**Exchangeable pneumatic press-in tool**

**Who and why**
- A builder of special assembly machines needs about 20 a year for customers' lines. Each tool presses one small part and two bushes home in one docking, and gives way to another tool when the product changes.

**What it must do**
- Front part (0.2 kg, 10 mm stem 15 mm long, head 21 mm): hold it, then press it back towards the tool with 150 N over 25 mm at 150 mm/s.
- Its level approach line varies by variant, from 35° to 80° left of the mount axis. Steps of 10° or finer will do, plus at least 10 mm of sideways shift. The angle is reset without tools and must not slip under load.
- Two bushes: press each from the right with 97 N over 70 mm at 200 mm/s. They lie 203 and 246 mm ahead of the seating face and 6 mm below the mount axis, and end 25 mm left of it.
- Each stroke has its own force and speed setting, a readable pressure, and a signal at both ends.

**Must fit**
- Socket 24 H7, 45 mm deep. A 10 mm cross bolt, 15 mm from the seating face, reaches 3 mm into the spigot's underside.
- Four keys at 45° to the vertical, three 8 mm wide and one 12 mm, with 3 mm corner radii.
- Host connector of size B16 (EN 175301-801), with six air contacts for 6 mm tube and one signal module. The valves are in the host.
- Filtered air at 6 bar, 8 bar at most; 24 V DC.

**Limits**
- Mass up to 4 kg.
- 650 × 550 × 250 mm with its lines, at any setting.
- Indoor line; exchanged weekly for five years.

**Cost and making**
- Mid-priced: sound, not lavish.
- The maker has a general machine shop with sheet-metal work, welding and printing, and buys in castings, mouldings, heat treatment, plating and catalogue parts.

The designer's answer:

Directions: x to the right, y forwards from the seating face, heights from the mount axis.

**1. Three direct cylinders set the loads**

I allow 20% for seal friction at 6 bar.
- Front press: a 20 mm bore gives 188 N, so 150 N is left. A 16 mm bore leaves 97 N, which is too little.
- Side presses: 16 mm gives 96.5 N, just short of the 97 N asked for. A 12 mm bore would leave 54 N.

One cylinder driving both bushes through a yoke would save a valve and its two lines, but the first bush to seat would stop the other. Each bush therefore gets its own cylinder, with 70 mm of stroke.

The regulators reach 7 bar, so the structure is sized for 220 N at the front and 141 N at each side.

**2. A bar and a cross bracket carry everything**

A single 15 mm aluminium plate under the whole layout, about 265 × 240 mm, would weigh 2.6 kg before any cylinder is on it. A 30 mm square bar with a 15 mm cross bracket weighs about 0.6 kg.

The bar's end stops on the floor of a 12 mm deep pocket in the bracket. The pocket takes torque on the flats, and a jam screw takes up its 0.1 mm of play. A small clamp block holds the bracket against being pulled off.

**3. The mount: bending is the hard case**

- The worst bending comes from both side presses without the front one: 141 N × (203 + 246 mm) = 63 N m at the seating face.
- One M8 screw draws spigot, flange and bar together. At 25 N m it clamps with 25 / (0.2 × 8 mm) = 15.6 kN. The spigot's shoulder on the flange starts to open at about 70 N m, against 60 N m there. This margin is small: with a torque factor of 0.24 instead of 0.2 the shoulder opens at 59 N m. Before release the clamp force must be measured, or a stronger screw tightened further.
- The spigot is 42CrMo4, hardened and ground, because it docks every week. The notch for the host's bolt crosses only its underside.
- Torque reaches 13 N m. It runs from the keys through a steel collar, two 6 mm rods, the flange and a 4 mm dowel into the bar. One wide keyway lets the tool seat one way only.

**4. Side presses that pass under the swing**

The cylinders lie beyond the bracket, on the bushes' own axes. The near pusher runs under the pivot block with 10 mm to spare.

Held by a front angle alone, a 30 × 3 mm stainless wall would see 141 N × (26 + 69 mm) = 13.4 N m, or 298 MPa, which is above its yield. A second angle at the rear turns cylinders and angles into a closed frame.

Acetal caps touch the bushes. Each is pressed on an aluminium bush that screws onto the rod and is locked by a nut.

**5. A swing that cannot slip**

The front cylinder sits on an arm. Its line of force passes 55 mm from the pivot, and 62 mm at one end of the fine setting, so the lock must hold 220 N × 62 mm = 13.6 N m.

- *Plain clamped faces:* a hand knob at 3 N m gives 3 / 2.25 mm = 1.3 kN, with friction of 0.2 in thread and collar. With friction of 0.15 at 16.5 mm radius that holds 3.2 N m, so the arm slips.
- *Index pin:* 0.05 mm of play at 16.5 mm radius becomes 0.4 mm at the part, more than its stem's 0.25 mm of radial play.
- *Chosen:* two bought, hardened rings with 60 pointed teeth, which seat without play. The torque puts 830 N on the teeth. Their 30° flanks turn that into 480 N of lift, and tilting adds an estimated 0.4 kN. The knob's 1.3 kN covers both. A plain knob turned to only half its 3 N m would give 0.7 kN, and the teeth would lift, so the knob is a torque-limiting one that clicks at 3 N m.

Sixty teeth give 6° steps. Each moves the cup's face 12.7 mm sideways, which the fine setting's 14 mm spans; a 10° step would move it 21 mm. Two turns of the knob give 2.5 mm, of which the disc spring takes up to 0.7 mm as it relaxes; the teeth need 1.7 mm. The arm turns on a hardened 12 mm sleeve, and a pin in a groove ends the swing at 29° and 89°.

**6. Fine setting and cup**

Two M5 screws hold a slide under the arm, in slots at 45° that allow 20 mm. At 5 N m each clamps with about 5 kN. Friction of 0.15 then holds 750 N at each. The pull, 47 mm to one side of them, puts 110 N along the arm and 220 N × 47 / 42 = 246 N across it on each screw, 270 N together. The same move shifts the cup 14 mm along its axis, which the place of the workpiece must allow for.

The cup is acetal, with a stepped bore for head and stem. A ball plunger presses on the stem with at least 28 N. With friction of 0.15 on two sides it holds 8 N, four times the part's weight. A steel sleeve carries the screw's clamp force, so the acetal does not creep. Flats on the rod keep the plunger pointing away from the arm.

**7. Air and signals**

- Three double-acting cylinders use all six air contacts. Each pressing line has a regulator, a throttle and a gauge; each return line has a throttle. All six throttles meter the air that leaves.
- Six 6 mm tubes lie round one signal cable in the conduit. They reach 26 mm across in its 27 mm bore.
- The conduit's gland sits on a plate under the bracket. On the upper edge, 28 mm higher, the arch would use up the 250 mm of height.
- Six magnetic switches plug into a bought distribution box, so a failed switch is changed without rewiring.
- Tubes to the arm hang free at the pivot, with slack for both settings.

**Making, at 20 a year**

No mould or die pays at this volume, so every made piece is cut from stock.
- Turned: spigot, collar (C45, nickel-plated), flange, cup, pusher bushes and caps.
- Milled from 6061: bar, clamp, bracket, pivot block, slide and cylinder plate. Pocket corners carry cutter radii.
- Milled from 7075: the arm, whose slot faces are clamped again at each resetting.
- Laser-cut 304: two bent 3 mm angles and two flat 4 mm plates.
- Bought: cylinders, air fittings, regulators, gauges, connector, conduit, locking rings, knob and sensor parts.

**Assembly and service**

1. Build the mount and screw it to the bar.
2. Fit the bracket with its clamp, then the jam screw.
3. Add the pivot block with sleeve, ring and stop pin.
4. Fit front angle, cylinders, rear angle, switches, elbows and pushers.
5. Add regulator plate, conduit plate and sensor box.
6. Join slide, front cylinder and cup on the bench, screw them to the arm, and fit arm and knob.
7. Push in the tubes, draw the lines through the conduit, load the connector and plug in the sensors.
8. Tie the lines, test for leaks, set pressures and speeds, and align the cup on a sample.

Switches drop in from outside, and the sensor plugs are reached from below.

**Check against the brief**

- Front 150 N, side 97 N: missed at 6 bar at full speed. Once the rod stands still, the assumed 20% friction leaves 151 N at the front, which is enough but without reserve, and 96.5 N at each side, which is just too little, and while it moves, the throttled air pushes back. Before release all three cylinders need a larger bore, and mount, tooth lock and angles must be worked out anew for it: 20 mm at the sides would put 220 N × (193 + 236 mm) = 94 N m on the spigot's shoulder, which opens at about 70 N m. Friction is to be tested.
- Strokes of 25 and 70 mm: met, but the fine setting moves the front stroke's start by up to 7 mm either way.
- 150 and 200 mm/s: to be tested with the throttles set.
- Holding the 0.2 kg part: 8 N by calculation; to be tested in fast robot moves.
- Angle 35° to 80°, steps of 10° or finer: met, 29° to 89° in 6° steps, without tools.
- Sideways shift of 10 mm: met, 14 mm, with a hex key.
- No slip under load: met by calculation with the present front bore once the knob clicks at its 3 N m; the teeth need (480 + 400 N) × 2.25 mm = 2 N m. With 25 mm, the next size, the teeth would lift with (480 + 400 N) × (25 / 20)² = 1.4 kN, more than the knob's 1.3 kN. The larger bore therefore also needs a knob that clicks at a higher torque, still to be worked out. A knob left short of its click remains a risk. The model doesn't have the larger bores yet: it still shows the present ones, with the mount, tooth lock, knob and angles sized for them.
- Separate settings, gauges and end signals: met, with three regulators, six throttles, three gauges and six switches.
- Bush positions: met, axes at 203 and 246 mm, 6 mm low, caps ending at 85 − 40 − 70 = −25 mm.
- Socket and connector: met, a 24 g6 spigot 40 mm long in 45 mm, and a B16 hood with six air contacts and one signal module.
- Bolt and keys: places and depth met, but notch and keyways are drawn at the bolt's and keys' own widths; their play must be toleranced before release.
- Air up to 8 bar, 24 V DC: met by rating; the air contacts are the lowest at 8 bar, and the six 24 V switches draw 60 mA.
- Mass: estimated 3.15 kg against 4 kg; to be weighed.
- Size: met, about 560 × 480 × 225 mm over all settings.
- Weekly exchange for five years: met for the air contacts, 260 matings against 500; wear of spigot and signal contacts is to be tested.
- Cost: not costed; parts and shop hours must be priced for 20 a year before release.

Two more weak spots stay open: the mount's small margin in bending with the present bores, and the shallow bracket pocket, whose stiffness needs a test and, if it gives too much, a deeper pocket in a thicker bracket. The angle comes only in steps, as the brief allows.

design.py (build123d, millimetres) builds the pieces and their assembly, and ends with product, the parts list, where each made piece names the folder of its shop programs. Part 1 of 3:

FILE: design.py
"""Exchangeable pneumatic tool: a mounting bar, a swing arm with a pressing cup, two pushers, their air set and a hybrid plug."""
import math
from types import SimpleNamespace

from build123d import *

# ---------------------------------------------------------------- sizes

PITCH = {3: 0.5, 4: 0.7, 5: 0.8, 6: 1.0, 8: 1.25}  # ISO 261 coarse
TAP_DRILL = {3: 2.5, 4: 3.3, 5: 4.2, 6: 5.0, 8: 6.8}
CLEARANCE = {3: 3.4, 4: 4.5, 5: 5.5, 6: 6.6, 8: 9.0}  # ISO 273 medium
CAP_HEAD = {3: 5.5, 4: 7.0, 5: 8.5, 6: 10.0, 8: 13.0}  # ISO 4762
COUNTERBORE = {5: 9.5, 6: 11.0, 8: 14.0}
HEX_KEY = {3: 2.5, 4: 3.0, 5: 4.0, 6: 5.0, 8: 6.0}
LEAD_IN = 0.5
PIN_TIGHT = 0.02  # undersize reamers for the dowels
SQUEEZE = 0.3  # of the cylinders' seals

# Mount: the bar runs along y from the collar's seating face
BAR_Z = 120  # height above the floor
SPIGOT_D, SPIGOT_L, SPIGOT_PLAY = 24, 40, 0.015  # ISO 286 g6, for the host's 24 H7 socket
NOSE_D, NOSE_L, NOSE_R = 17, 9, 14
PILOT_D, PILOT_L, PILOT_PLAY = 16, 6, 0.03
RELIEF_W, RELIEF_R, RELIEF_DEPTH = 2.5, 1, 0.4  # run-out of the grinding wheel
SPIGOT_SCREW, SPIGOT_SCREW_L, SPIGOT_SEAT, SEAT_R = 8, 65, 24, 0.5
LOCK_D, LOCK_DEPTH, LOCK_Z = 10, 3, 15  # a notch across the underside, where the host's 10 mm cross bolt locks the tool against pulling out
COLLAR_D, COLLAR_T = 50, 10
KEYWAYS, KEYWAY_W, KEYWAY_DEPTH, KEYWAY_R = 4, 8, 4, 3
MASTER_W, MASTER_ANGLE = 12, 225  # one keyway is wider, so that the tool seats one way only
SET_SCREW, SET_SCREW_L, SET_SCREW_ANGLE = 5, 12, 105
KEY_FLAT_R, KEY_FLAT_W = 11, 6  # the set screw bears on this flat of the spigot, which clocks the notch to the keyways
FLANGE_D, FLANGE_T = 52, 10
FLUTES, FLUTE_R, FLUTE_DEPTH = 8, 8, 1.5
ROD_D, ROD_L, ROD_HOLE = 6, 60, 6.1
BAR_W, BAR_L, BAR_CHAMFER = 30, 151, 7
BAR_HOLES, BAR_PITCH, BAR_THREAD = 5, 15, 6
BAR_Y = COLLAR_T + FLANGE_T
BAR_SOCKET, BAR_END_THREAD, BAR_END_DRILL = PILOT_L + 1, 25, 30
ROD_PLACES = [(side * (BAR_W + ROD_HOLE) / 2, 0) for side in (-1, 1)]  # the rods key the collar to the flange
DOWEL_D, DOWEL_L, DOWEL_HOLE, DOWEL_AT = 4, 16, 4.05, (8.5, 8.5)  # keys the flange to the bar
DOWEL_SLIP, DOWEL_DEPTH = 4.02, DOWEL_L / 2 + LEAD_IN  # for the pairs of dowels that aim the cup

# Side bracket and clamp: x and height from the bar's axis
BRACKET_T = 15
POCKET_W, POCKET_R, POCKET_DEPTH = BAR_W + 0.1, 6, 12  # the bar's end stops on its floor, clear of the pushers
BRACKET_FRONT = BAR_Y + BAR_L - POCKET_DEPTH
BRACKET_BACK = BRACKET_FRONT + BRACKET_T
BRACKET_MID = BRACKET_BACK - BRACKET_T / 2
BRACKET_LEFT, BRACKET_RIGHT = -45, 220
CROWN, STEP, BEAM_TOP, BEAM_BOTTOM = 30, 18, 8, -20  # heights
CROWN_END, STEP_START, STEP_END, BEAM_START = 9, 16, 34, 52
HEEL_X, WING_X, WING_BOTTOM = -22, -34, 10
BRACKET_R = 5
JAM_SCREW, JAM_SCREW_L, JAM_Z = 6, 6, -5  # takes up the pocket's play
CLAMP_W, CLAMP_L, CLAMP_H, CLAMP_SEAT = 22, 19, 14, 8
CLAMP_HOLE = 8  # from the bracket's face
CLAMP_SCREW, CLAMP_SCREW_L, CLAMP_SCREW_X, CLAMP_SCREW_Z, CLAMP_BOLT_L = 4, 30, 7, 4, 20
BAR_HOLE_YS = [BAR_L - POCKET_DEPTH - CLAMP_HOLE - k * BAR_PITCH for k in range(BAR_HOLES)]
SADDLE_X, SADDLE_Z, SADDLE_W, SADDLE_H, SADDLE_T, SADDLE_SCREW, SADDLE_SCREW_L = -39, 18, 8, 18, 6, 4, 16

# Pivot block: from the pivot, heights from the bar's axis
PIVOT_X, PIVOT_Y = -11, 180
BLOCK_W, BLOCK_BACK, BLOCK_CHAMFER = 42, 52, 3
BLOCK_NOSE_ANGLE = 30  # its front runs out round the locking ring
BLOCK_BOTTOM, BLOCK_TOP = 16, 44
BLOCK_STEP, BLOCK_LEDGE = BRACKET_BACK - PIVOT_Y, CROWN + 0.2
CHANNEL_W, CHANNEL_FROM, CHANNEL_TO, CHANNEL_DEPTH, CHANNEL_R = 22, 16, 50, 4, 3.5
NEST_YS, NEST_THREAD = (23, 43), 6
BLOCK_SCREW, BLOCK_SCREW_L, BLOCK_SCREW_X, BLOCK_SCREW_Z = 5, 70, 15, 25
LOCK_WASHER_D, LOCK_WASHER_BORE, LOCK_WASHER_T = 9, 5.4, 1.8
BLOCK_DOWEL_X, BLOCK_DOWEL_Z = 8.5, 24
KNOB_THREAD, KNOB_STUD, KNOB_COLLAR_D, KNOB_COLLAR_T, KNOB_INSERT_R, KNOB_INSERT_L = 8, 35, 16, 0.5, 7.5, 10  # the steel collar bears, not the plastic
KNOB_TORQUE, KNOB_CLICKS, KNOB_CLICK_H = 3, 12, 0.8  # N m at which it clicks, and the teeth of its ratchet
PIVOT_D, PIVOT_BORE, PIVOT_L, PIVOT_SEAT, PIVOT_PLAY = 12, 8.4, 16, 7.5, 0.04  # the sleeve on which the arm turns and lifts
STOP_D, STOP_L, STOP_R, STOP_ANGLE, STOP_OUT, STOP_HOLE_L = 5, 16, 10, 45, 5, 11.5
TEETH, RING_D, RING_BORE, RING_H, TOOTH_ANGLE = 60, 38, 28, 4, 60  # height to the pitch plane
TOOTH_ROOT, TOOTH_FOOT = 1, 0.9  # the roots lie clear of the tips: their depth, and the share of the pitch that a tooth takes there
TOOTH_SLOPE = math.tan(math.pi / 2 / TEETH) / math.tan(math.radians(TOOTH_ANGLE / 2))  # of each crest, from the centre
RING_PINS, RING_PIN_D, RING_PIN_L, RING_PIN_HOLE = 4, 3, 2.5, 2.8
BOSS_D, BLOCK_SEAT_D, ARM_SEAT_D, ARM_GAP = RING_BORE - 0.1, 48, RING_D + 0.4, 0.4  # each ring lies round a boss, and only the teeth touch
ARM_SEAT_DEPTH = RING_H - ARM_GAP
KNOB_SPAN, KNOB_HUB, KNOB_H, KNOB_WING, KNOB_ANGLE = 52, 27, 19, 10, -30
WASHER_D, WASHER_BORE, WASHER_T = 24, 8.4, 2  # ISO 7093 M8
DISC_D, DISC_BORE, DISC_T = 23, 8.2, 1

# Arm: u along it from the pivot, v across it, heights from its underside
ARM_ANGLE, ARM_LEAST, ARM_MOST = 47, 29, 89  # from the bar, whole teeth apart
KNOB_TURNS = 2  # they free the teeth
ARM_LIFT = KNOB_TURNS * PITCH[KNOB_THREAD]
BLOCK_TEETH_TURN = (90 + ARM_ANGLE + 180 / TEETH) % (360 / TEETH)
ARM_T, ARM_L, ARM_W, ARM_MID = 10, 148, 30, -8
ARM_EYE_D, ARM_BORE, SPOT_D, SPOT_DEPTH = 42, PIVOT_D + PIVOT_PLAY, 32, 1
ARM_NECK, ARM_END, ARM_R = 14, 134, 5  # slanted edges: where they cross the u axis
RECESS_SIDES, RECESS_START, RECESS_FLOOR, RECESS_R = (-15, 4), 29, 5, 3
LONG_WINDOW_SIDE, LONG_WINDOW_END = -7, 70
SHORT_WINDOW_SIDES, SHORT_WINDOW_ENDS = (-13, 0), (95, 109)
SLOT_US, SLOT_ANGLE, SLOT_TRAVEL, SLOT_W, SLOT_SEAT_W = (90, 132), -45, 20, 5.2, 10.6
SLOT_SCREW, SLOT_SCREW_L = 5, 16
GROOVE_W, GROOVE_DEPTH = STOP_D + 0.2, STOP_OUT
SLIDE_FROM, SLIDE_TO, SLIDE_V, SLIDE_W, SLIDE_T = 80, 168, -13, 20, 16
PLATE_SCREW, PLATE_SCREW_L, PLATE_SCREW_PITCH, PLATE_SCREW_Z, SLIDE_THREAD_L, SLIDE_DRILL_L = 5, 25, 10, -5, 15, 19
PLATE_DOWEL_PITCH, PLATE_DOWEL_Z, PLATE_HEEL_R = 12, -12, 6
PLATE_T, PLATE_H, PLATE_SIDE, PLATE_SLOPE, PLATE_BORE, PLATE_SEAT, PLATE_R = 12, 36, 20, (15, 25), 18, 6.5, 2
CUP_V, CUP_Z = -55, 8
CYLINDER_SCREW_L = 16

# Compact cylinders: bore, profile, rod and mounting square; the 20 is that of ISO 21287, the 16 the next size down in its series.
# The cup's rod has two flats, which run in its bush and keep it from turning
CUP_CYLINDER = SimpleNamespace(bore=20, stroke=25, side=35.5, corner=3, length=62, port=7.5, rod=10, square=22, thread=5, slots=9, male=False, flats=8)
PUSH_CYLINDER = SimpleNamespace(bore=16, stroke=70, side=29.5, corner=4, length=105, port=8, rod=8, square=18, thread=4, slots=5.5, male=True, flats=None)
ROD_OUT, ROD_THREAD, ROD_THREAD_L, MOUNT_THREAD_L = 6, 6, 16, 12
PISTON_L, BUMPER_T, SEAL_W, PORT_THREAD, PORT_THREAD_L, PASSAGE = 13, 1, 3, 5, 4, 2.5
SWITCH_L, SWITCH_W, SWITCH_H, SWITCH_SENSE = 24, 2.8, 3.5, 6  # it drops into its slot from above, and senses 6 mm from its tip
T_SLOT_W, T_SLOT_LIP = 3.8, 0.9
AIR_BAR, AIR_SET_MOST, AIR_MOST = 6, 7, 8  # working pressure, the regulators' highest setting, the supply's limit

# Cup and pushers
CUP_D, CUP_L, CUP_BARREL, CUP_CONE, CUP_WAIST_D = 31, 53, 30, 5, 21
CUP_NECK_D, CUP_NECK_L, CUP_BORE, RIM_CHAMFER = 16, 7, 22, 1
CUP_DEPTH, STEM_BORE = 14, 10.5  # for the head and the 10 mm stem of the part
STEM_LEAD, STEM_LEAD_ANGLE = 1.5, 30
STEM_LEAD_L = STEM_LEAD / math.tan(math.radians(STEM_LEAD_ANGLE))
FORK_L, FORK_W = 3, CUP_CYLINDER.flats + 0.1  # the neck straddles the rod's flats
CUP_SEAT, CUP_SCREW_L, SLEEVE_D, SLEEVE_TIGHT, SLEEVE_HEAD = 15, 25, 8, 0.08, 1
PLUNGER_AT, PLUNGER_THREAD, PLUNGER_SPOT, PLUNGER_BALL, PLUNGER_STROKE = 21, 6, 12, 3.5, 1
PLUNGER_L = 10  # its thread in the acetal
PLUNGER_SEAT = STEM_BORE / 2 + PLUNGER_L
BUSH_D, BUSH_L, BUSH_GAP = 20, 15.5, 7.5
CAP_D, CAP_L = 24, 11
CAP_BORE, CAP_DEPTH, CAP_TIGHT = 14, 6, 0.1  # pressed on a knurl
BUSH_NOSE_D, BUSH_END, BUSH_LEAD = CAP_BORE + CAP_TIGHT, BUSH_L + CAP_DEPTH - LEAD_IN, 1
NUT_H = 5.2  # ISO 4032 M6

# Sheet pieces
SHEET, FLAT_T, BEND_R, SHEET_CORNER = 3, 4, 4, 3
PUSHER_X, PUSHER_YS, PUSHER_Z = 85, (203, 246), 114
ANGLE_W, ANGLE_L = 30, 87
FRONT_FOOT, FRONT_HOLE, REAR_FOOT, REAR_HOLE = 20, 11.5, 32, 22.5  # from the face that bears on the cylinders
ANGLE_SCREW, FRONT_SCREW_L, REAR_SCREW_L, ANGLE_SCREW_PITCH = 5, 16, 20, 14  # the rear pair stands 2 mm through the bracket
ROD_CLEAR, SINK_HOLE, SINK_D, SINK_HEAD, SINK_SCREW_L = 12, 4.8, 9, 8.96, 12  # ISO 10642 M4
REAR_X = PUSHER_X + PUSH_CYLINDER.length
GLAND_X, GLAND_Y, LOBE_W, GLAND_THREAD, GLAND_HOLE = 109.5, 83, 50, 32, 32.5  # M32 x 1.5
LOBE_SCREW, LOBE_SCREW_L, LOBE_SCREW_XS = 5, 12, (92.5, 107.5)
SHELF_XS, SHELF_YS, SHELF_SCREW_XS, SHELF_SCREW, SHELF_SCREW_L = (144, 205), (97, 172), (150, 199), 4, 10
SHELF_GRIP = 3.5  # the small screws end inside the plate
EDGE_THREAD_L, EDGE_DRILL_L = 12, 16
SHELF_Z = BAR_Z + BEAM_TOP
LOBE_Z = BAR_Z + BEAM_BOTTOM

# Regulators: from the knob's axis and the plate
REGULATOR_X, REGULATOR_Y, REGULATOR_PITCH, REGULATORS = 152, 104, 14, 3
REGULATOR_BACK, REGULATOR_FRONT, REGULATOR_H, LEDGE_END, LEDGE_H = -7, 39, 26, 47, 12
OUTLET_Z, OUTLET_OUT, INLET_Z, MARK_Y = 19, 0.5, 7, 31.5
REGULATOR_SCREW, REGULATOR_SCREW_L, REGULATOR_SCREW_X, REGULATOR_SCREW_Y = 3, 25, 3.8, 22
VALVE_D, SEAT_Z, DOME_D, DOME_Z, BONNET_H, ADJUST_THREAD, ADJUST_TRAVEL = 6, 10, 10, 13, 8, 5, 2.4
POPPET_LIFT = 0.8  # open while the outlet is vented
TIE_ROD_YS, TIE_ROD_Z, TIE_ROD_L, TIE_ROD_SINK, END_PLATE_TS = (16, 36), 7, 50, 1.5, (4.5, 5)
REGULATOR_XS = [REGULATOR_X + k * REGULATOR_PITCH for k in range(REGULATORS)]

# Sensor box under the bracket: z out of its face, y towards the regulators
BOX_X, BOX_L, BOX_W, BOX_H, BOX_SCREW, BOX_SCREW_L, BOX_SCREW_PITCH = 162, 96, 30, 17, 4, 30, 87
BOX_SCREW_XS = (BOX_X - BOX_SCREW_PITCH / 2, BOX_X + BOX_SCREW_PITCH / 2)
PORTS, PORT_FIRST, PORT_STEP, PORT_ROW, TRUNK_PORT_X = 6, -17, 10, 7, -31  # in two staggered rows
LEAD_PLUG = SimpleNamespace(thread=8, grip=5, core=6, nut=10, nut_l=6, body=9, height=12, boot=6, reach=24)  # M8 x 1, three poles, IEC 61076-2-104
TRUNK_PLUG = SimpleNamespace(thread=12, grip=8, core=8, nut=15, nut_l=12, body=14, height=22, boot=10, reach=32)  # M12 x 1, eight poles, A-coded, IEC 61076-2-101
PLUG_PITCH, PLUG_FLANGE, PLUG_PIN_D, PLUG_PIN_L, PLUG_KEY, NUT_CLEAR = 1, 1, 1, 4, 1.2, 1
LEAD_PINS = ((-1.7, 0), (0, 1.7), (1.7, 0))  # they fit one way only

# Air fittings, all for 6 mm tube
TUBE_D, TUBE_BORE, LEAD_D, TRUNK_D = 6, 4, 2.6, 6.5
SOCKET_D, WAIST_D, SOCKET_DEPTH, RING_L, COLLAR_OUT = 12, 10, 12, 1, 2.5
ELBOW_H, ELBOW_REACH, STUD_AF, STUD_H, INLINE_REACH = 14, 21, 10, 4, 17
GAUGE_D, GAUGE_FOOT, GAUGE_TOP, DIAL_Z, DIAL_TICKS, DIAL_SWEEP = 23, 9, 20, 18, 11, 270
PUSHER_ELBOWS = ((-34, 70), (-42, 115))  # swivel of the front and the rear elbow of each pusher
CUP_ELBOWS = (123, 138)
# Centre, heading and rise of each in-line unit: near pusher, far pusher, cup
THROTTLES = (((150.5, 170.5, 160), 130, 21), ((170.5, 169, 160), 116, 23), ((149, 173, 140), 184, 6))
GAUGES = (((125, 204.5, 171.5), 122, 10), ((148.5, 203, 171.5), 129, 8), ((105, 167, 144), 192, 3))
NEEDLE_ROLLS = (100, 185, 180)  # about each throttle's line
# The blue lines' throttles hang in a holder under the regulator plate, needles down
HOLDER_X, HOLDER_Y, HOLDER_L, HOLDER_W, HOLDER_T, HOLDER_PITCH, HOLDER_DROP = 175, 130, 56, 24, 3, 16, 13
HOLDER_SCREW_L, HOLDER_SCREW_PITCH, JAW_L, JAW_T, JAW_FOOT, JAW_BARB = 6, 48, 4, 1.5, 6, 0.4

# Conduit: its centre line, and the side on which its slit lies
CONDUIT_D, CONDUIT_ROOT, CONDUIT_BORE, RIB_PITCH, RIB_L = 32, 29, 27, 12.5, 10
SLIT_ANGLE, NOTCH_W, NOTCH_L = 22, 10, 4
CONDUIT_ROUTE = ((117, 83, 162), (138, 86, 194), (167, 94, 205), (199, 103, 197), (233, 118, 171), (264, 136, 130), (281, 154, 85), (276, 174, 44),
                 (248, 192, 22), (216, 206, 16.4), (169, 227, 16.3), (124, 249, 17.6))
SLIT_SIDES = ((-1, 0, 0), (-0.6, -0.1, 0.8), (0.1, -0.3, 0.9), (0.7, -0.1, 0.6), (1, 0.1, 0.2), (0.7, 0.7, 0), (0.3, 0.6, 0.7), (0.1, 0.3, 0.9), (0.2, 0.4, 0.9), (0.3, 0.6, 0.7))
GLAND_D, GLAND_FLOOR, GLAND_H, GLAND_STUB, LOCK_NUT_H, BUNDLE_R = 44, 4, 20, 11, 6, 10
GLAND_NECK_D, CLIP_W, CLIP_T, CLIP_LEG = 39, 35, 2, 6  # a clip locks each end behind its first rib
CLIP_Z = (RIB_L + RIB_PITCH) / 2  # above the socket's floor

# Plug: size B16 of EN 175301-801, z out of its mouth
HOOD_L, HOOD_W, HOOD_H, HOOD_WALL, HOOD_SKIRT, HOOD_R = 93.5, 43, 82, 3, 14, 6
HOOD_GRIPS = (((-27, -28), (2, -61), (28, -46), (3, -55), 1.2), ((-17, -27), (-2, -48), (24, -36), (-1, -45), 0.6))  # two crescents in each side, and their depth
FRAME_PITCH, FRAME_Z, FRAME_T, MODULE_W, MODULE_L, MODULE_FOOT, CONTACT_PITCH = (77.5, 27), -15, 3, 14.6, 34, -34, 10.5
LUG_Z, LUG_W, LUG_H, GUIDE_X, GUIDE_SHANK, FRAME_SCREW_L, FRAME_THREAD_L = -21, 6, 3, 37.5, 3, 10, 8
ENTRY_AT, ENTRY_ANGLE, ENTRY_D, ENTRY_L, ENTRY_NUT_D, ENTRY_NUT_L = (30, 0, -68), 15, 41, 34, 45, 28
HOOD_AT, HOOD_ALONG, HOOD_OUT = (10, 327, 94), (0.93, -0.36, 0.08), (0.05, 0.34, 0.94)

TIE_W, TIE_T, TIE_BORE, STRAP_X = 3.6, 1, 2 * TUBE_D + 0.4, 56

ALUMINIUM, STAINLESS, ALLOY_STEEL, CARBON_STEEL, ACETAL = "aluminium 6061-T6", "stainless steel 304", "alloy steel 42CrMo4", "steel C45", "acetal (POM)"
HARD_ALUMINIUM, NITRILE, NYLON, BLACK = "aluminium 7075-T6", "rubber NBR", "PA6-GF30", "black plastic"

BOTTOM = (Align.CENTER, Align.CENTER, Align.MIN)
TOP = (Align.CENTER, Align.CENTER, Align.MAX)
X, Y, Z = Vector(1, 0, 0), Vector(0, 1, 0), Vector(0, 0, 1)


# ---------------------------------------------------------------- sketches and features

def half_section(*points):
    """The half section of a round piece about z, from (radius, z) points."""
    with BuildSketch(Plane.XZ) as section:
        with BuildLine():
            Polyline(*points, close=True)
        make_face()
    return section.sketch


def rounded_polygon(points, radius):
    with BuildSketch() as shape:
        with BuildLine():
            FilletPolyline(*points, radius=radius, close=True)
        make_face()
    return shape.sketch


def facing(point, z_dir, x_dir=None):
    """A place whose z axis points along z_dir."""
    z_dir = Vector(z_dir).normalized()
    if x_dir is not None:
        x_dir = Vector(x_dir) - z_dir * z_dir.dot(Vector(x_dir))
    return Plane(origin=point, x_dir=x_dir, z_dir=z_dir).location


def tapped_hole(size, thread_l, drill_l):
    """A blind tapped hole below z = 0, with the tap drill's run-on and point."""
    with BuildPart() as hole:
        Cylinder(size / 2, thread_l, align=TOP)
        Cylinder(TAP_DRILL[size] / 2, drill_l, align=TOP)
        with Locations((0, 0, -drill_l)):
            Cone(0, TAP_DRILL[size] / 2, 0.3 * TAP_DRILL[size], align=TOP)
    return hole.part


def make_ring(outside, bore, length):
    with BuildPart() as ring:
        Cylinder(outside / 2, length, align=BOTTOM)
        Hole(bore / 2)
    return ring.part


# ---------------------------------------------------------------- mount

def make_spigot():
    r, pilot = (SPIGOT_D - SPIGOT_PLAY) / 2, (PILOT_D - PILOT_PLAY) / 2
    tail = -(BAR_Y + PILOT_L)
    with BuildPart() as spigot:
        with BuildSketch(Plane.XZ):
            with BuildLine():
                Polyline((r, SPIGOT_L - NOSE_L), (r, -COLLAR_T), (pilot, -COLLAR_T), (pilot, tail + LEAD_IN), (pilot - LEAD_IN, tail), (0, tail), (0, SPIGOT_L), (NOSE_D / 2, SPIGOT_L))
                RadiusArc((NOSE_D / 2, SPIGOT_L), (r, SPIGOT_L - NOSE_L), NOSE_R)
            make_face()
            with Locations((pilot - RELIEF_DEPTH, -COLLAR_T)):
                RectangleRounded(COLLAR_T, RELIEF_W, RELIEF_R, align=(Align.MIN, Align.MAX), mode=Mode.SUBTRACT)
        revolve(axis=Axis.Z)
        with Locations((0, 0, SPIGOT_L)):
            CounterBoreHole(CLEARANCE[SPIGOT_SCREW] / 2, COUNTERBORE[SPIGOT_SCREW] / 2, SPIGOT_L - SPIGOT_SEAT)
        fillet(spigot.edges().filter_by_position(Axis.Z, SPIGOT_SEAT - 0.1, SPIGOT_SEAT + 0.1).filter_by(GeomType.CIRCLE).sort_by(SortBy.RADIUS)[-1], SEAT_R)
        with Locations(facing((0, LOCK_DEPTH - (SPIGOT_D + LOCK_D) / 2, LOCK_Z), X)):
            Cylinder(LOCK_D / 2, SPIGOT_D, mode=Mode.SUBTRACT)
        with Locations(Pos(0, 0, -COLLAR_T) * set_screw_place(KEY_FLAT_R)):
            Box(KEY_FLAT_W, SPIGOT_D, SPIGOT_D, align=BOTTOM, mode=Mode.SUBTRACT)
    return spigot.part


def collar_keyways(width=KEYWAY_W, count=KEYWAYS, first=180 / KEYWAYS):
    with BuildSketch() as keyways:
        with PolarLocations(COLLAR_D / 2 + KEYWAY_DEPTH, count, first):
            RectangleRounded(4 * KEYWAY_DEPTH, width, KEYWAY_R)
    return keyways.sketch


def master_keyway():
    return collar_keyways(MASTER_W, 1, MASTER_ANGLE)


def make_collar():
    with BuildPart() as collar:
        Cylinder(COLLAR_D / 2, COLLAR_T, align=BOTTOM)
        Hole(SPIGOT_D / 2)
        chamfer(collar.edges().filter_by(GeomType.CIRCLE), LEAD_IN)
        for keyways in (collar_keyways(), master_keyway()):
            extrude(keyways, COLLAR_T, mode=Mode.SUBTRACT)
        with Locations(ROD_PLACES):
            Hole((ROD_D - PIN_TIGHT) / 2)
        with Locations(set_screw_place(COLLAR_D / 2)):
            Hole(SET_SCREW / 2, COLLAR_D / 2)
    return collar.part


def set_screw_place(radius):
    way = X.rotate(Axis.Z, SET_SCREW_ANGLE)
    return facing(way * radius + Z * COLLAR_T / 2, way, Z)


def flange_flutes():
    with BuildSketch() as flutes:
        with PolarLocations(FLANGE_D / 2 + FLUTE_R - FLUTE_DEPTH, FLUTES, 180 / FLUTES):
            Circle(FLUTE_R)
    return flutes.sketch


def make_flange():
    with BuildPart() as flange:
        Cylinder(FLANGE_D / 2, FLANGE_T, align=BOTTOM)
        Hole(PILOT_D / 2)
        chamfer(flange.edges().filter_by(GeomType.CIRCLE), LEAD_IN)
        extrude(flange_flutes(), FLANGE_T, mode=Mode.SUBTRACT)
        with Locations(ROD_PLACES):
            Hole(ROD_HOLE / 2)
        with Locations(DOWEL_AT):
            Hole(DOWEL_HOLE / 2)
    return flange.part


DOWEL_SEAT = facing((DOWEL_AT[0], 0, DOWEL_AT[1]), -Y)


def make_bar():
    with BuildPart() as bar:
        Box(BAR_W, BAR_L, BAR_W, align=(Align.CENTER, Align.MIN, Align.CENTER))
        chamfer(bar.edges().filter_by(Axis.Y), BAR_CHAMFER)
        with Locations([(0, y) for y in BAR_HOLE_YS]):
            Hole(BAR_THREAD / 2)
        with Locations(facing((0, 0, 0), -Y)):
            Hole(PILOT_D / 2, BAR_SOCKET)
            add(tapped_hole(SPIGOT_SCREW, BAR_END_THREAD, BAR_END_DRILL), mode=Mode.SUBTRACT)
        with Locations(DOWEL_SEAT):
            Hole((DOWEL_D - PIN_TIGHT) / 2, DOWEL_DEPTH)
    return bar.part


CLAMP_SCREW_HOLES = [facing((side * CLAMP_SCREW_X, -CLAMP_L, CLAMP_SCREW_Z), -Y) for side in (-1, 1)]


def make_bar_clamp():
    with BuildPart() as clamp:
        Box(CLAMP_W, CLAMP_L, CLAMP_H, align=(Align.CENTER, Align.MAX, Align.MIN))
        with Locations((0, -CLAMP_HOLE, CLAMP_H)):
            CounterBoreHole(CLEARANCE[BAR_THREAD] / 2, COUNTERBORE[BAR_THREAD] / 2, CLAMP_H - CLAMP_SEAT)
        with Locations(CLAMP_SCREW_HOLES):
            Hole(CLEARANCE[CLAMP_SCREW] / 2)
    return clamp.part


# ---------------------------------------------------------------- side bracket and pivot

ANGLE_HOLE_XS = (PUSHER_X - FRONT_HOLE, REAR_X + REAR_HOLE)
BRACKET_HOLES = {  # tapped through its faces, by thread
    ANGLE_SCREW: [(x, PUSHER_Z - BAR_Z + side * ANGLE_SCREW_PITCH / 2) for x in ANGLE_HOLE_XS for side in (-1, 1)] + [(PIVOT_X + side * BLOCK_SCREW_X, BLOCK_SCREW_Z) for side in (-1, 1)],
    CLAMP_SCREW: [(side * CLAMP_SCREW_X, BAR_W / 2 + CLAMP_SCREW_Z) for side in (-1, 1)] + [(SADDLE_X, SADDLE_Z)],
}
BRACKET_EDGE_HOLES = {  # tapped into its edges, by thread
    SHELF_SCREW: [facing((x, BEAM_TOP, BRACKET_T / 2), Y) for x in SHELF_SCREW_XS] + [facing((x, BEAM_BOTTOM, BRACKET_T / 2), -Y) for x in BOX_SCREW_XS],
    LOBE_SCREW: [facing((x, BEAM_BOTTOM, BRACKET_T / 2), -Y) for x in LOBE_SCREW_XS],
}
JAM_HOLE = facing((HEEL_X, JAM_Z, BRACKET_T - POCKET_DEPTH / 2), -X)
BRACKET_DOWELS = [facing((PIVOT_X + side * BLOCK_DOWEL_X, BLOCK_DOWEL_Z, 0), -Z) for side in (-1, 1)]
BLOCK_DOWELS = [facing((side * BLOCK_DOWEL_X, BLOCK_STEP, BLOCK_DOWEL_Z), -Y) for side in (-1, 1)]
BLOCK_SCREW_HOLES = [facing((side * BLOCK_SCREW_X, BLOCK_BACK, BLOCK_SCREW_Z), Y) for side in (-1, 1)]


def bracket_outline():
    with BuildSketch() as outline:
        Polygon((HEEL_X, BEAM_BOTTOM), (BRACKET_RIGHT, BEAM_BOTTOM), (BRACKET_RIGHT, BEAM_TOP), (BEAM_START, BEAM_TOP), (STEP_END, STEP), (STEP_START, STEP), (CROWN_END, CROWN),
                (BRACKET_LEFT, CROWN), (BRACKET_LEFT, WING_BOTTOM), (WING_X, WING_BOTTOM), (HEEL_X, WING_BOTTOM + WING_X - HEEL_X), align=None)
        fillet(outline.vertices().filter_by(lambda v: round(v.X) in (BEAM_START, STEP_START, WING_X, HEEL_X)), BRACKET_R)
    return outline.sketch


def bracket_pocket():
    with BuildSketch() as pocket:
        RectangleRounded(POCKET_W, POCKET_W, POCKET_R)
    return pocket.sketch


def make_side_bracket():
    with BuildPart() as bracket:
        extrude(bracket_outline(), BRACKET_T)
        extrude(Pos(0, 0, BRACKET_T) * bracket_pocket(), -POCKET_DEPTH, mode=Mode.SUBTRACT)
        with Locations(BRACKET_DOWELS):
            Hole((DOWEL_D - PIN_TIGHT) / 2, DOWEL_DEPTH)
        for size, places in BRACKET_HOLES.items():
            with Locations(places):
                Hole(size / 2)
        for size, places in BRACKET_EDGE_HOLES.items():
            with Locations(places):
                add(tapped_hole(size, EDGE_THREAD_L, EDGE_DRILL_L), mode=Mode.SUBTRACT)
        with Locations(JAM_HOLE):
            Hole(JAM_SCREW / 2, -HEEL_X)
    return bracket.part


def block_channel():
    with BuildSketch() as channel:
        with Locations((0, (CHANNEL_FROM + CHANNEL_TO) / 2)):
            RectangleRounded(CHANNEL_W, CHANNEL_TO - CHANNEL_FROM, CHANNEL_R)
    return channel.sketch


def ring_pins(turn=0):
    return [place.position for place in PolarLocations((RING_D + RING_BORE) / 4, RING_PINS, turn + 180 / RING_PINS)]


def make_locking_ring():
    """Its teeth point up about their pitch plane z = 0; the first lies on x."""
    with BuildPart() as tooth:
        for r in (RING_BORE / 2 - 1, RING_D / 2 + 1):
            crest, half = r * TOOTH_SLOPE, TOOTH_FOOT * r * math.tan(math.pi / TEETH)
            foot = crest - half / math.tan(math.radians(TOOTH_ANGLE / 2))
            with BuildSketch(Plane.YZ.offset(r)):
                Polygon((0, crest), (-half, foot), (-half, -TOOTH_ROOT), (half, -TOOTH_ROOT), (half, foot), align=None)
        loft(ruled=True)
        add(Pos(0, 0, -RING_H) * make_ring(RING_D, RING_BORE, 2 * RING_H), mode=Mode.INTERSECT)
    with BuildPart() as ring:
        add(Pos(0, 0, -RING_H) * make_ring(RING_D, RING_BORE, RING_H - TOOTH_ROOT))
        with PolarLocations(0, TEETH):
            add(tooth.part)
        with Locations([pin - Z * RING_H for pin in ring_pins()]):
            Cylinder(RING_PIN_D / 2, RING_PIN_L, align=TOP)
        chamfer(ring.edges().group_by(Axis.Z)[0], RING_PIN_D / 10)
    return ring.part


def block_outline():
    half, slope = BLOCK_W / 2, math.radians(BLOCK_NOSE_ANGLE)
    apex = -RING_D / 2 / math.cos(slope)
    corner = apex + half * math.tan(slope)
    with BuildSketch() as outline:
        Polygon((0, apex), (half, corner), (half, BLOCK_BACK), (-half, BLOCK_BACK), (-half, corner), align=None)
        fillet(outline.vertices().sort_by(Axis.Y)[0], RING_D / 2)
    return outline.sketch


STOP_AT = (STOP_R * math.cos(math.radians(STOP_ANGLE)), STOP_R * math.sin(math.radians(STOP_ANGLE)))


def make_pivot_block():
    with BuildPart() as block:
        with BuildSketch(Plane.YZ):
            Polygon((BLOCK_STEP, BLOCK_BOTTOM), (BLOCK_BACK, BLOCK_BOTTOM), (BLOCK_BACK, BLOCK_TOP), (-RING_D, BLOCK_TOP), (-RING_D, BLOCK_LEDGE), (BLOCK_STEP, BLOCK_LEDGE), align=None)
        extrude(amount=BLOCK_W / 2, both=True)
        chamfer(block.edges().filter_by(Axis.Y).group_by(Axis.Z)[-1], BLOCK_CHAMFER)
        extrude(block_outline(), BLOCK_TOP, Z, mode=Mode.INTERSECT)
        extrude(Pos(0, 0, BLOCK_TOP) * block_channel(), -CHANNEL_DEPTH, mode=Mode.SUBTRACT)
        add(Pos(0, 0, BLOCK_TOP - RING_H) * make_ring(BLOCK_SEAT_D, BOSS_D, RING_H), mode=Mode.SUBTRACT)
        with Locations([pin + Z * (BLOCK_TOP - RING_H) for pin in ring_pins(BLOCK_TEETH_TURN)]):
            Hole((RING_PIN_D - PIN_TIGHT) / 2, RING_PIN_HOLE)
        with Locations([(0, y) for y in NEST_YS]):
            Hole(NEST_THREAD / 2)
        with Locations((0, 0, BLOCK_TOP)):
            CounterBoreHole(KNOB_THREAD / 2, (PIVOT_D - PIN_TIGHT) / 2, PIVOT_SEAT)
        with Locations((*STOP_AT, BLOCK_TOP)):
            Hole((STOP_D - PIN_TIGHT) / 2, STOP_HOLE_L)
        with Locations(BLOCK_SCREW_HOLES):
            Hole(CLEARANCE[BLOCK_SCREW] / 2)
        with Locations(BLOCK_DOWELS):
            Hole(DOWEL_SLIP / 2, DOWEL_DEPTH)
    return block.part


def make_pivot_sleeve():
    with BuildPart() as sleeve:
        add(make_ring(PIVOT_D, PIVOT_BORE, PIVOT_L))
        chamfer(sleeve.edges().filter_by(GeomType.CIRCLE).group_by(SortBy.RADIUS)[-1], LEAD_IN)
    return sleeve.part


def knob_insert():
    """A ratchet wheel: the knob jumps over its slopes when tight, and drives it by the steep sides when loosened."""
    turns = [2 * math.pi * k / KNOB_CLICKS for k in range(KNOB_CLICKS)]
    with BuildSketch() as insert:
        Polygon(*[(r * math.cos(a), r * math.sin(a)) for a in turns for r in (KNOB_INSERT_R - KNOB_CLICK_H, KNOB_INSERT_R)], align=None)
    return insert.sketch


def make_knob_stud():
    with BuildPart() as stud:
        extrude(knob_insert(), KNOB_INSERT_L)
        Cylinder(KNOB_COLLAR_D / 2, KNOB_COLLAR_T, align=TOP)
        Cylinder(KNOB_THREAD / 2, KNOB_COLLAR_T + KNOB_STUD, align=TOP)
    return stud.part


def make_wing_knob():
    with BuildPart() as knob:
        with BuildSketch(Plane.XY.offset(KNOB_H)) as wings:
            Circle(KNOB_HUB / 2 - 1)
            SlotOverall(KNOB_SPAN, KNOB_WING)
            fillet(wings.vertices().filter_by(lambda v: 1 < abs(v.Y) and abs(v.X) < KNOB_HUB / 2), 12)
        extrude(amount=-11)
        fillet(knob.edges().group_by(Axis.Z)[-1], 2)
        revolve(half_section((0, 0), (11, 0), (KNOB_HUB / 2, 3), (KNOB_HUB / 2, 9), (10, 15), (0, 15)), Axis.Z)
        extrude(knob_insert(), KNOB_INSERT_L, mode=Mode.SUBTRACT)
    return knob.part


def make_tie_saddle():
    with BuildPart() as saddle:
        with Locations((0, SADDLE_H / 2 - 5)):
            Box(SADDLE_W, SADDLE_H, SADDLE_T, align=BOTTOM)
        Hole(CLEARANCE[SADDLE_SCREW] / 2)
        with Locations((0, SADDLE_H - 10, SADDLE_T / 2)):
            Box(SADDLE_W, TIE_W + 1, 2, mode=Mode.SUBTRACT)
    return saddle.part


# ---------------------------------------------------------------- arm, slide and cup

def arm_outline():
    far, near = ARM_MID - ARM_W / 2, ARM_MID + ARM_W / 2
    with BuildSketch() as outline:
        Polygon((ARM_NECK - far, far), (ARM_L, far), (ARM_L, ARM_END - ARM_L), (ARM_END - near, near), (ARM_NECK - near, near), align=None)
        Circle(ARM_EYE_D / 2)
        fillet(outline.vertices().filter_by(lambda v: v.X > 0 and abs(v.Y) > 1), ARM_R)
    return outline.sketch


def arm_slots(width):
    with BuildSketch() as slots:
        with Locations([(u, ARM_MID) for u in SLOT_US]):
            SlotCenterToCenter(SLOT_TRAVEL, width, SLOT_ANGLE)
    return slots.sketch


def arm_recess():
    far, near = RECESS_SIDES
    return rounded_polygon([(RECESS_START - far, far), (ARM_L + ARM_W, far), (ARM_L + ARM_W, near), (RECESS_START - near, near)], RECESS_R)


def arm_windows():
    far, near = LONG_WINDOW_SIDE, RECESS_SIDES[1]
    (low, high), (start, end) = SHORT_WINDOW_SIDES, SHORT_WINDOW_ENDS
    return [rounded_polygon([(RECESS_START - far, far), (LONG_WINDOW_END + far, far), (LONG_WINDOW_END + near, near), (RECESS_START - near, near)], RECESS_R),
            rounded_polygon([(start - low, low), (end - low, low), (end - high, high), (start - high, high)], RECESS_R)]


def arm_groove():
    """The stop pin runs in this groove under the eye."""
    with BuildSketch() as groove:
        with BuildLine() as path:
            CenterArc((0, 0), STOP_R, STOP_ANGLE - 90 - ARM_MOST, ARM_MOST - ARM_LEAST)
        SlotArc(path.edge(), GROOVE_W)
    return groove.sketch


def make_arm():
    with BuildPart() as arm:
        extrude(arm_outline(), ARM_T)
        for pocket in (arm_recess(), arm_slots(SLOT_SEAT_W)):
            extrude(Pos(0, 0, RECESS_FLOOR) * pocket, ARM_T, Z, mode=Mode.SUBTRACT)
        for opening in (*arm_windows(), arm_slots(SLOT_W)):
            extrude(opening, ARM_T, Z, mode=Mode.SUBTRACT)
        extrude(arm_groove(), GROOVE_DEPTH, Z, mode=Mode.SUBTRACT)
        add(make_ring(ARM_SEAT_D, BOSS_D, ARM_SEAT_DEPTH), mode=Mode.SUBTRACT)
        with Locations([facing(pin + Z * ARM_SEAT_DEPTH, -Z) for pin in ring_pins()]):
            Hole((RING_PIN_D - PIN_TIGHT) / 2, RING_PIN_HOLE)
        with Locations((0, 0, ARM_T)):
            CounterBoreHole(ARM_BORE / 2, SPOT_D / 2, SPOT_DEPTH)
    return arm.part


SLIDE_HOLES = [(u - SLIDE_TO, ARM_MID - SLIDE_V) for u in SLOT_US]
SLIDE_END_HOLES = [facing((0, side * PLATE_SCREW_PITCH / 2, PLATE_SCREW_Z), X) for side in (-1, 1)]
SLIDE_DOWELS = [facing((0, side * PLATE_DOWEL_PITCH / 2, PLATE_DOWEL_Z), X) for side in (-1, 1)]


def make_slide_plate():
    with BuildPart() as slide:
        Box(SLIDE_TO - SLIDE_FROM, SLIDE_W, SLIDE_T, align=(Align.MAX, Align.CENTER, Align.MAX))
        with Locations(SLIDE_HOLES):
            Hole(SLOT_SCREW / 2)
        with Locations(SLIDE_END_HOLES):
            add(tapped_hole(PLATE_SCREW, SLIDE_THREAD_L, SLIDE_DRILL_L), mode=Mode.SUBTRACT)
        with Locations(SLIDE_DOWELS):
            Hole((DOWEL_D - PIN_TIGHT) / 2, DOWEL_DEPTH)
    return slide.part


PLATE_HOLES = [(CUP_V - SLIDE_V + side * PLATE_SCREW_PITCH / 2, PLATE_SCREW_Z - CUP_Z) for side in (-1, 1)]
PLATE_DOWELS = [(CUP_V - SLIDE_V + side * PLATE_DOWEL_PITCH / 2, PLATE_DOWEL_Z - CUP_Z) for side in (-1, 1)]


def mounting_square(cylinder):
    return [(x * cylinder.square / 2, y * cylinder.square / 2) for x, y in ((-1, -1), (1, -1), (1, 1), (-1, 1))]


def cylinder_plate_outline():
    """A heel at its lower corner covers the slide's end."""
    end, top, heel = CUP_V - SLIDE_V - SLIDE_W / 2, PLATE_H / 2, -CUP_Z - SLIDE_T
    root = (end + SLIDE_W + PLATE_R - top - heel, -top)
    with BuildSketch() as outline:
        Polygon((end, heel), (end + SLIDE_W + PLATE_R, heel), root, (PLATE_SIDE, -top), (PLATE_SIDE, top), (end + PLATE_SLOPE[0], top), (end, top - PLATE_SLOPE[1]), align=None)
        inner, *corners = outline.vertices().sort_by_distance(root)
        fillet(corners, PLATE_R)
        fillet(outline.vertices().sort_by_distance(inner)[0], PLATE_HEEL_R)
    return outline.sketch


def make_cylinder_plate():
    with BuildPart() as plate:
        extrude(cylinder_plate_outline(), PLATE_T, Z)
        Hole(PLATE_BORE / 2)
        with Locations([(x, y, PLATE_T) for x, y in mounting_square(CUP_CYLINDER)]):
            CounterBoreHole(CLEARANCE[CUP_CYLINDER.thread] / 2, COUNTERBORE[CUP_CYLINDER.thread] / 2, PLATE_T - PLATE_SEAT)
        with Locations(PLATE_HOLES):
            Hole(CLEARANCE[PLATE_SCREW] / 2)
        with Locations(PLATE_DOWELS):
            Hole(DOWEL_SLIP / 2)
    return plate.part


PLUNGER = facing((PLUNGER_SEAT, 0, CUP_L - PLUNGER_AT), X)


def make_cup():
    r, cone = CUP_D / 2, CUP_L - CUP_BARREL
    with BuildPart() as cup:
        revolve(half_section((0, -FORK_L), (CUP_NECK_D / 2 - LEAD_IN, -FORK_L), (CUP_NECK_D / 2, LEAD_IN - FORK_L), (CUP_NECK_D / 2, CUP_NECK_L), (CUP_WAIST_D / 2, CUP_NECK_L),
                             (CUP_WAIST_D / 2, cone - CUP_CONE), (r, cone), (r, CUP_L - RIM_CHAMFER), (r - RIM_CHAMFER, CUP_L), (CUP_BORE / 2 + RIM_CHAMFER, CUP_L), (CUP_BORE / 2, CUP_L - RIM_CHAMFER),
                             (CUP_BORE / 2, CUP_L - CUP_DEPTH), (0, CUP_L - CUP_DEPTH)), Axis.Z)
        with Locations((0, 0, CUP_L - CUP_DEPTH)):
            CounterBoreHole(SLEEVE_D / 2, STEM_BORE / 2, CUP_L - CUP_DEPTH - CUP_SEAT)
            Cone(STEM_BORE / 2, STEM_BORE / 2 + STEM_LEAD, STEM_LEAD_L, align=TOP, mode=Mode.SUBTRACT)
        Box(CUP_D, FORK_W, FORK_L, align=TOP, mode=Mode.SUBTRACT)
        with Locations(PLUNGER):
            Cylinder(PLUNGER_SPOT / 2, r, align=BOTTOM, mode=Mode.SUBTRACT)
            Hole(PLUNGER_THREAD / 2, PLUNGER_SEAT)
    return cup.part


def make_cup_sleeve():
    with BuildPart() as sleeve:
        Cylinder((SLEEVE_D + SLEEVE_TIGHT) / 2, CUP_SEAT, align=BOTTOM)
        with Locations((0, 0, CUP_SEAT)):
            Cylinder(STEM_BORE / 2 - 0.15, SLEEVE_HEAD, align=BOTTOM)
        Hole(ROD_THREAD / 2 + 0.15)
    return sleeve.part


def make_ball_plunger():
    with BuildPart() as plunger:
        with BuildSketch():
            RegularPolygon(5, 6, major_radius=False)
        extrude(amount=6)
        revolve(half_section((0, -PLUNGER_L), (PLUNGER_THREAD / 2, -PLUNGER_L), (PLUNGER_THREAD / 2, 6), (4.7, 6), (4.7, 14), (3.5, 16), (0, 16)), Axis.Z)
        with Locations((0, 0, PLUNGER_BALL / 2 - PLUNGER_STROKE - PLUNGER_L)):
            Sphere(PLUNGER_BALL / 2)
    return plunger.part


# ---------------------------------------------------------------- pushers and sheet pieces

def make_pusher_bush():
    r, nose = BUSH_D / 2, BUSH_NOSE_D / 2
    with BuildPart() as bush:
        revolve(half_section((0, 0), (r - LEAD_IN, 0), (r, LEAD_IN), (r, BUSH_L), (nose, BUSH_L), (nose, BUSH_END - BUSH_LEAD), (nose - LEAD_IN, BUSH_END), (0, BUSH_END)), Axis.Z)
        Hole(ROD_THREAD / 2)
    return bush.part


def make_pusher_cap():
    r, bore = CAP_D / 2, CAP_BORE / 2
    with BuildPart() as cap:
        revolve(half_section((0, CAP_DEPTH), (bore, CAP_DEPTH), (bore, LEAD_IN), (bore + LEAD_IN, 0), (r - LEAD_IN, 0), (r, LEAD_IN), (r, CAP_L - RIM_CHAMFER), (r - RIM_CHAMFER, CAP_L), (0, CAP_L)), Axis.Z)
    return cap.part


ANGLE_CENTRES = [(y - BRACKET_BACK, 0) for y in PUSHER_YS]
ANGLE_SINKS = [(x + a, b) for x, _ in ANGLE_CENTRES for a, b in mounting_square(PUSH_CYLINDER)]


def foot_holes(height):
    return [facing((SHEET, side * ANGLE_SCREW_PITCH / 2, height), X) for side in (-1, 1)]


def make_angle(foot, hole, rod_holes):
    """The wall lies on z = 0, against the cylinders; the foot stands up at x = 0."""
    with BuildPart() as angle:
        with BuildSketch(Plane.XZ) as section:
            Polygon((0, 0), (ANGLE_L, 0), (ANGLE_L, SHEET), (SHEET, SHEET), (SHEET, foot), (0, foot), align=None)
            fillet(section.vertices().sort_by_distance((0, 0, 0))[0], BEND_R + SHEET)
            fillet(section.vertices().sort_by_distance((SHEET, SHEET, 0))[0], BEND_R)
        extrude(amount=ANGLE_W / 2, both=True)
        fillet(angle.edges().filter_by(Axis.Z).group_by(Axis.X)[-1] + angle.edges().filter_by(Axis.X).group_by(Axis.Z)[-1], SHEET_CORNER)
        with Locations([(x, y, SHEET) for x, y in ANGLE_SINKS]):
            CounterSinkHole(SINK_HOLE / 2, SINK_D / 2, counter_sink_angle=90)
        if rod_holes:
            with Locations(ANGLE_CENTRES):
                Hole(ROD_CLEAR / 2)
        with Locations(foot_holes(hole)):
            Hole(CLEARANCE[ANGLE_SCREW] / 2)
    return angle.part


def make_front_angle():
    return make_angle(FRONT_FOOT, FRONT_HOLE, True)


def make_rear_angle():
    return make_angle(REAR_FOOT, REAR_HOLE, False)


LOBE_HOLES = [(x - GLAND_X, BRACKET_MID - GLAND_Y) for x in LOBE_SCREW_XS]
LOBE_BOX_HOLE = (BOX_SCREW_XS[0] - GLAND_X, BRACKET_MID - GLAND_Y)


def make_conduit_plate():
    with BuildPart() as plate:
        with BuildSketch() as outline:
            Rectangle(LOBE_W, BRACKET_BACK - GLAND_Y, align=(Align.CENTER, Align.MIN))
            fillet(outline.vertices().group_by(Axis.Y)[-1], SHEET_CORNER)
            Circle(LOBE_W / 2)
        extrude(amount=FLAT_T)
        Hole(GLAND_HOLE / 2)
        with Locations(LOBE_HOLES):
            Hole(CLEARANCE[LOBE_SCREW] / 2)
        with Locations(LOBE_BOX_HOLE):
            Hole(CLEARANCE[BOX_SCREW] / 2)
    return plate.part


SHELF_AT = (sum(SHELF_XS) / 2, sum(SHELF_YS) / 2)
REGULATOR_SCREWS = [(x + side * REGULATOR_SCREW_X, REGULATOR_Y + REGULATOR_SCREW_Y) for x in REGULATOR_XS for side in (-1, 1)]
HOLDER_SCREWS = [(HOLDER_X, HOLDER_Y + side * HOLDER_SCREW_PITCH / 2) for side in (-1, 1)]
SHELF_TAPS = [(x - SHELF_AT[0], y - SHELF_AT[1]) for x, y in REGULATOR_SCREWS + HOLDER_SCREWS]
SHELF_HOLES = [(x - SHELF_AT[0], BRACKET_MID - SHELF_AT[1]) for x in SHELF_SCREW_XS]


def make_regulator_plate():
    with BuildPart() as plate:
        with BuildSketch():
            RectangleRounded(SHELF_XS[1] - SHELF_XS[0], SHELF_YS[1] - SHELF_YS[0], SHEET_CORNER)
        extrude(amount=FLAT_T)
        with Locations(SHELF_HOLES):
            Hole(CLEARANCE[SHELF_SCREW] / 2)
        with Locations(SHELF_TAPS):
            Hole(REGULATOR_SCREW / 2)
    return plate.part


# ---------------------------------------------------------------- cylinders: z along the rod from the front face, ports on +y

def piston_back(c):
    return -c.length + c.port + 2 + BUMPER_T


def front_cover_l(c):
    return -(piston_back(c) + PISTON_L + c.stroke + BUMPER_T)


def cylinder_ports(c):
    return [facing((0, c.side / 2, z), Y, Z) for z in (-c.port, c.port - c.length)]


def t_slot_section():
    with BuildSketch() as section:
        Rectangle(SWITCH_W, SWITCH_H, align=(Align.CENTER, Align.MAX))
        with Locations((0, -T_SLOT_LIP)):
            Rectangle(T_SLOT_W, SWITCH_H - T_SLOT_LIP, align=(Align.CENTER, Align.MAX))
    return section.sketch

def rod_section(c, play=0):
    with BuildSketch() as section:
        Circle(c.rod / 2 + play)
        if c.flats:
            Rectangle(c.bore, c.flats + 2 * play, mode=Mode.INTERSECT)
    return section.sketch


def switch_slot(c, turn, side):
    return Rot(0, 0, turn) * Pos(side * c.slots, c.side / 2)


def switch_places(c, turn):
    """The front and the rear switch, each over the magnet at one end of the stroke."""
    magnet, off = piston_back(c) + PISTON_L - 2 - SEAL_W / 2, SWITCH_L / 2 - SWITCH_SENSE
    return [switch_slot(c, turn, -1) * Pos(0, 0, magnet + c.stroke - off), switch_slot(c, turn, 1) * Pos(0, 0, magnet + off)]


def make_barrel(c):
    with BuildPart() as barrel:
        with BuildSketch() as profile:
            Rectangle(c.side, c.side)
            chamfer(profile.vertices(), c.corner)
            Circle(c.bore / 2, mode=Mode.SUBTRACT)
            with Locations([switch_slot(c, turn, side) for turn in (0, 90, 270) for side in (-1, 1)]):
                add(t_slot_section(), mode=Mode.SUBTRACT)
        extrude(amount=-c.length)
        with Locations([(x, y, z) for x, y in mounting_square(c) for z in (0, -c.length)]):
            Hole(c.thread / 2, MOUNT_THREAD_L)
        with Locations(cylinder_ports(c)):
            Hole(PORT_THREAD / 2, PORT_THREAD_L + LEAD_IN)
            Hole(PASSAGE / 2, c.side / 2)
    return barrel.part


def make_front_cover(c):
    r, plug, seat = c.bore / 2, 2 - c.port, c.rod / 2 + 1
    with BuildPart() as cover:
        revolve(half_section((seat + 1, 0), (r, 0), (r, plug), (r - 1, plug), (r - 1, -front_cover_l(c)), (seat, -front_cover_l(c)), (seat, -SEAL_W), (seat + 1, -SEAL_W)), Axis.Z)
        with Locations((0, 0, -front_cover_l(c))):
            Hole(r - 1.5, BUMPER_T)
    return cover.part


def make_rear_cover(c):
    r, plug, end = c.bore / 2, c.port - 2, c.port + 2
    with BuildPart() as cover:
        revolve(half_section((0, 0), (r, 0), (r, plug), (r - 1, plug), (r - 1, end), (0, end)), Axis.Z)
        with Locations((0, 0, end)):
            Hole(r - 1.5, BUMPER_T)
    return cover.part


def make_rod_bush(c):
    with BuildPart() as bush:
        Cylinder(c.rod / 2 + 1, front_cover_l(c) - SEAL_W - BUMPER_T, align=TOP)
        extrude(rod_section(c, 0.03), -c.length, mode=Mode.SUBTRACT)
    return bush.part


def make_rod_seal(c):
    with BuildPart() as seal:
        Cylinder(c.rod / 2 + 2, SEAL_W, align=BOTTOM)
        extrude(rod_section(c, -SQUEEZE), SEAL_W, mode=Mode.SUBTRACT)
    return seal.part


def make_piston_rod(c):
    back = piston_back(c)
    with BuildPart() as rod:
        with Locations((0, 0, back)):
            Cylinder(c.bore / 2 - 0.1, PISTON_L, align=BOTTOM)
        extrude(Pos(0, 0, back) * rod_section(c), ROD_OUT - back)
        with Locations([(0, 0, back + z) for z in (2, PISTON_L - 2 - SEAL_W)]):
            add(make_ring(c.bore, c.bore - 4, SEAL_W), mode=Mode.SUBTRACT)
        with Locations((0, 0, ROD_OUT)):
            if c.male:
                Cylinder(ROD_THREAD / 2, ROD_THREAD_L, align=BOTTOM)
            else:
                Hole(ROD_THREAD / 2, MOUNT_THREAD_L)
    return rod.part


def make_switch():
    with BuildPart() as switch:
        Box(SWITCH_W, SWITCH_H, SWITCH_L, align=(Align.CENTER, Align.MAX, Align.CENTER))
        with Locations(facing((0, 0, 0), Y)):
            Hole(0.9, 1)
    return switch.part


# ---------------------------------------------------------------- air fittings

def socket_section(reach):
    """A push-in socket along z, whose release collar ends at reach."""
    end, floor = reach - COLLAR_OUT - RING_L, reach - SOCKET_DEPTH
    return half_section((0, 0), (WAIST_D / 2, 0), (WAIST_D / 2, floor), (SOCKET_D / 2, floor + 1), (SOCKET_D / 2, end), (4.8, end), (4.8, end - 4.5), (TUBE_D / 2, end - 4.5), (TUBE_D / 2, floor), (0, floor))


def make_guide_ring():
    with BuildPart() as ring:
        with Locations((0, 0, -COLLAR_OUT)):
            Cylinder(SOCKET_D / 2 - 0.2, RING_L, align=TOP)
            Cylinder(4.8, RING_L + 2, align=TOP)
        Hole(4)
    return ring.part


def make_release_collar():
    with BuildPart() as collar:
        with BuildSketch():
            Ellipse(6.9, 5.7)
        extrude(amount=-1.7)
        barb = -(COLLAR_OUT + RING_L + 2)
        revolve(half_section((0, 0), (4, 0), (4, barb), (4.35, barb), (3.8, barb - 1.5), (0, barb - 1.5)), Axis.Z)
        Hole(TUBE_D / 2)
    return collar.part


def make_elbow_stud():
    with BuildPart() as stud:
        with BuildSketch():
            RegularPolygon(STUD_AF / 2, 6, major_radius=False)
        extrude(amount=STUD_H)
        Cylinder(PORT_THREAD / 2, PORT_THREAD_L - LEAD_IN, align=TOP)
        Cylinder(3.5, STUD_H + 4, align=BOTTOM)
        add(make_ring(8.6, PORT_THREAD, 0.8), mode=Mode.SUBTRACT)
        with Locations((0, 0, STUD_H + 1.3)):
            add(make_ring(8, 5.4, 1.4), mode=Mode.SUBTRACT)
        Hole(PASSAGE / 2)
    return stud.part


def make_elbow_body():
    r = WAIST_D / 2 + 0.6
    with BuildPart() as body:
        with Locations((0, 0, STUD_H)):
            Cylinder(r, ELBOW_H - STUD_H + r, align=BOTTOM)
        fillet(body.edges().sort_by(Axis.Z)[-1], r - 1.5)
        revolve(facing((0, 0, ELBOW_H), X, -Z) * socket_section(ELBOW_REACH), Axis((0, 0, ELBOW_H), X))
        with Locations((0, 0, STUD_H)):
            Hole(3.5, 4)
            Hole(PASSAGE / 2, ELBOW_H - STUD_H + 1)
        with Locations(facing((0, 0, ELBOW_H), X)):
            Cylinder(TUBE_BORE / 2, ELBOW_REACH, align=BOTTOM, mode=Mode.SUBTRACT)
    return body.part


def inline_body():
    """Two sockets back to back along x."""
    with BuildPart() as body:
        revolve(facing((0, 0, 0), X, -Z) * socket_section(INLINE_REACH), Axis.X)
        mirror(about=Plane.YZ)
    return body.part


def make_throttle_body():
    with BuildPart() as body:
        add(inline_body())
        with Locations(facing((0, -7, 0), Y)):
            Cylinder(4.5, 18, align=BOTTOM)
        with Locations(facing((0, 11, 0), Y)):
            Hole(2, 10)
        Cylinder(TUBE_BORE / 2 - 0.5, 2 * INLINE_REACH, rotation=(0, 90, 0), mode=Mode.SUBTRACT)
    return body.part


def make_throttle_needle():
    with BuildPart() as needle:
        revolve(half_section((0, 0.5), (0.3, 0.5), (1, 2), (2, 2), (2, 3), (1.4, 3), (1.4, 4.2), (2, 4.2), (2, 11), (4, 11), (4, 12), (2, 12), (2, 12.5), (4, 12.5), (4, 15), (0, 15)), Axis.Z)
    return needle.part


HOLDER_SEATS = [(0, k * HOLDER_PITCH, -HOLDER_DROP) for k in (-1, 0, 1)]


def make_throttle_holder():
    with BuildSketch() as jaws:
        Circle(SOCKET_D / 2 + JAW_T)
        Rectangle(JAW_FOOT, HOLDER_DROP, align=(Align.CENTER, Align.MIN))
        Circle(SOCKET_D / 2, mode=Mode.SUBTRACT)
        Rectangle(SOCKET_D - 2 * JAW_BARB, SOCKET_D, align=(Align.CENTER, Align.MAX), mode=Mode.SUBTRACT)
    with BuildPart() as holder:
        Box(HOLDER_W, HOLDER_L, HOLDER_T, align=TOP)
        for seat in HOLDER_SEATS:
            for side in (-1, 1):
                extrude(Pos(seat) * Plane.YZ.offset(side * (HOLDER_W - JAW_L) / 2).location * jaws.sketch, JAW_L / 2, both=True)
        with GridLocations(0, HOLDER_SCREW_PITCH, 1, 2):
            Hole(CLEARANCE[REGULATOR_SCREW] / 2)
    return holder.part
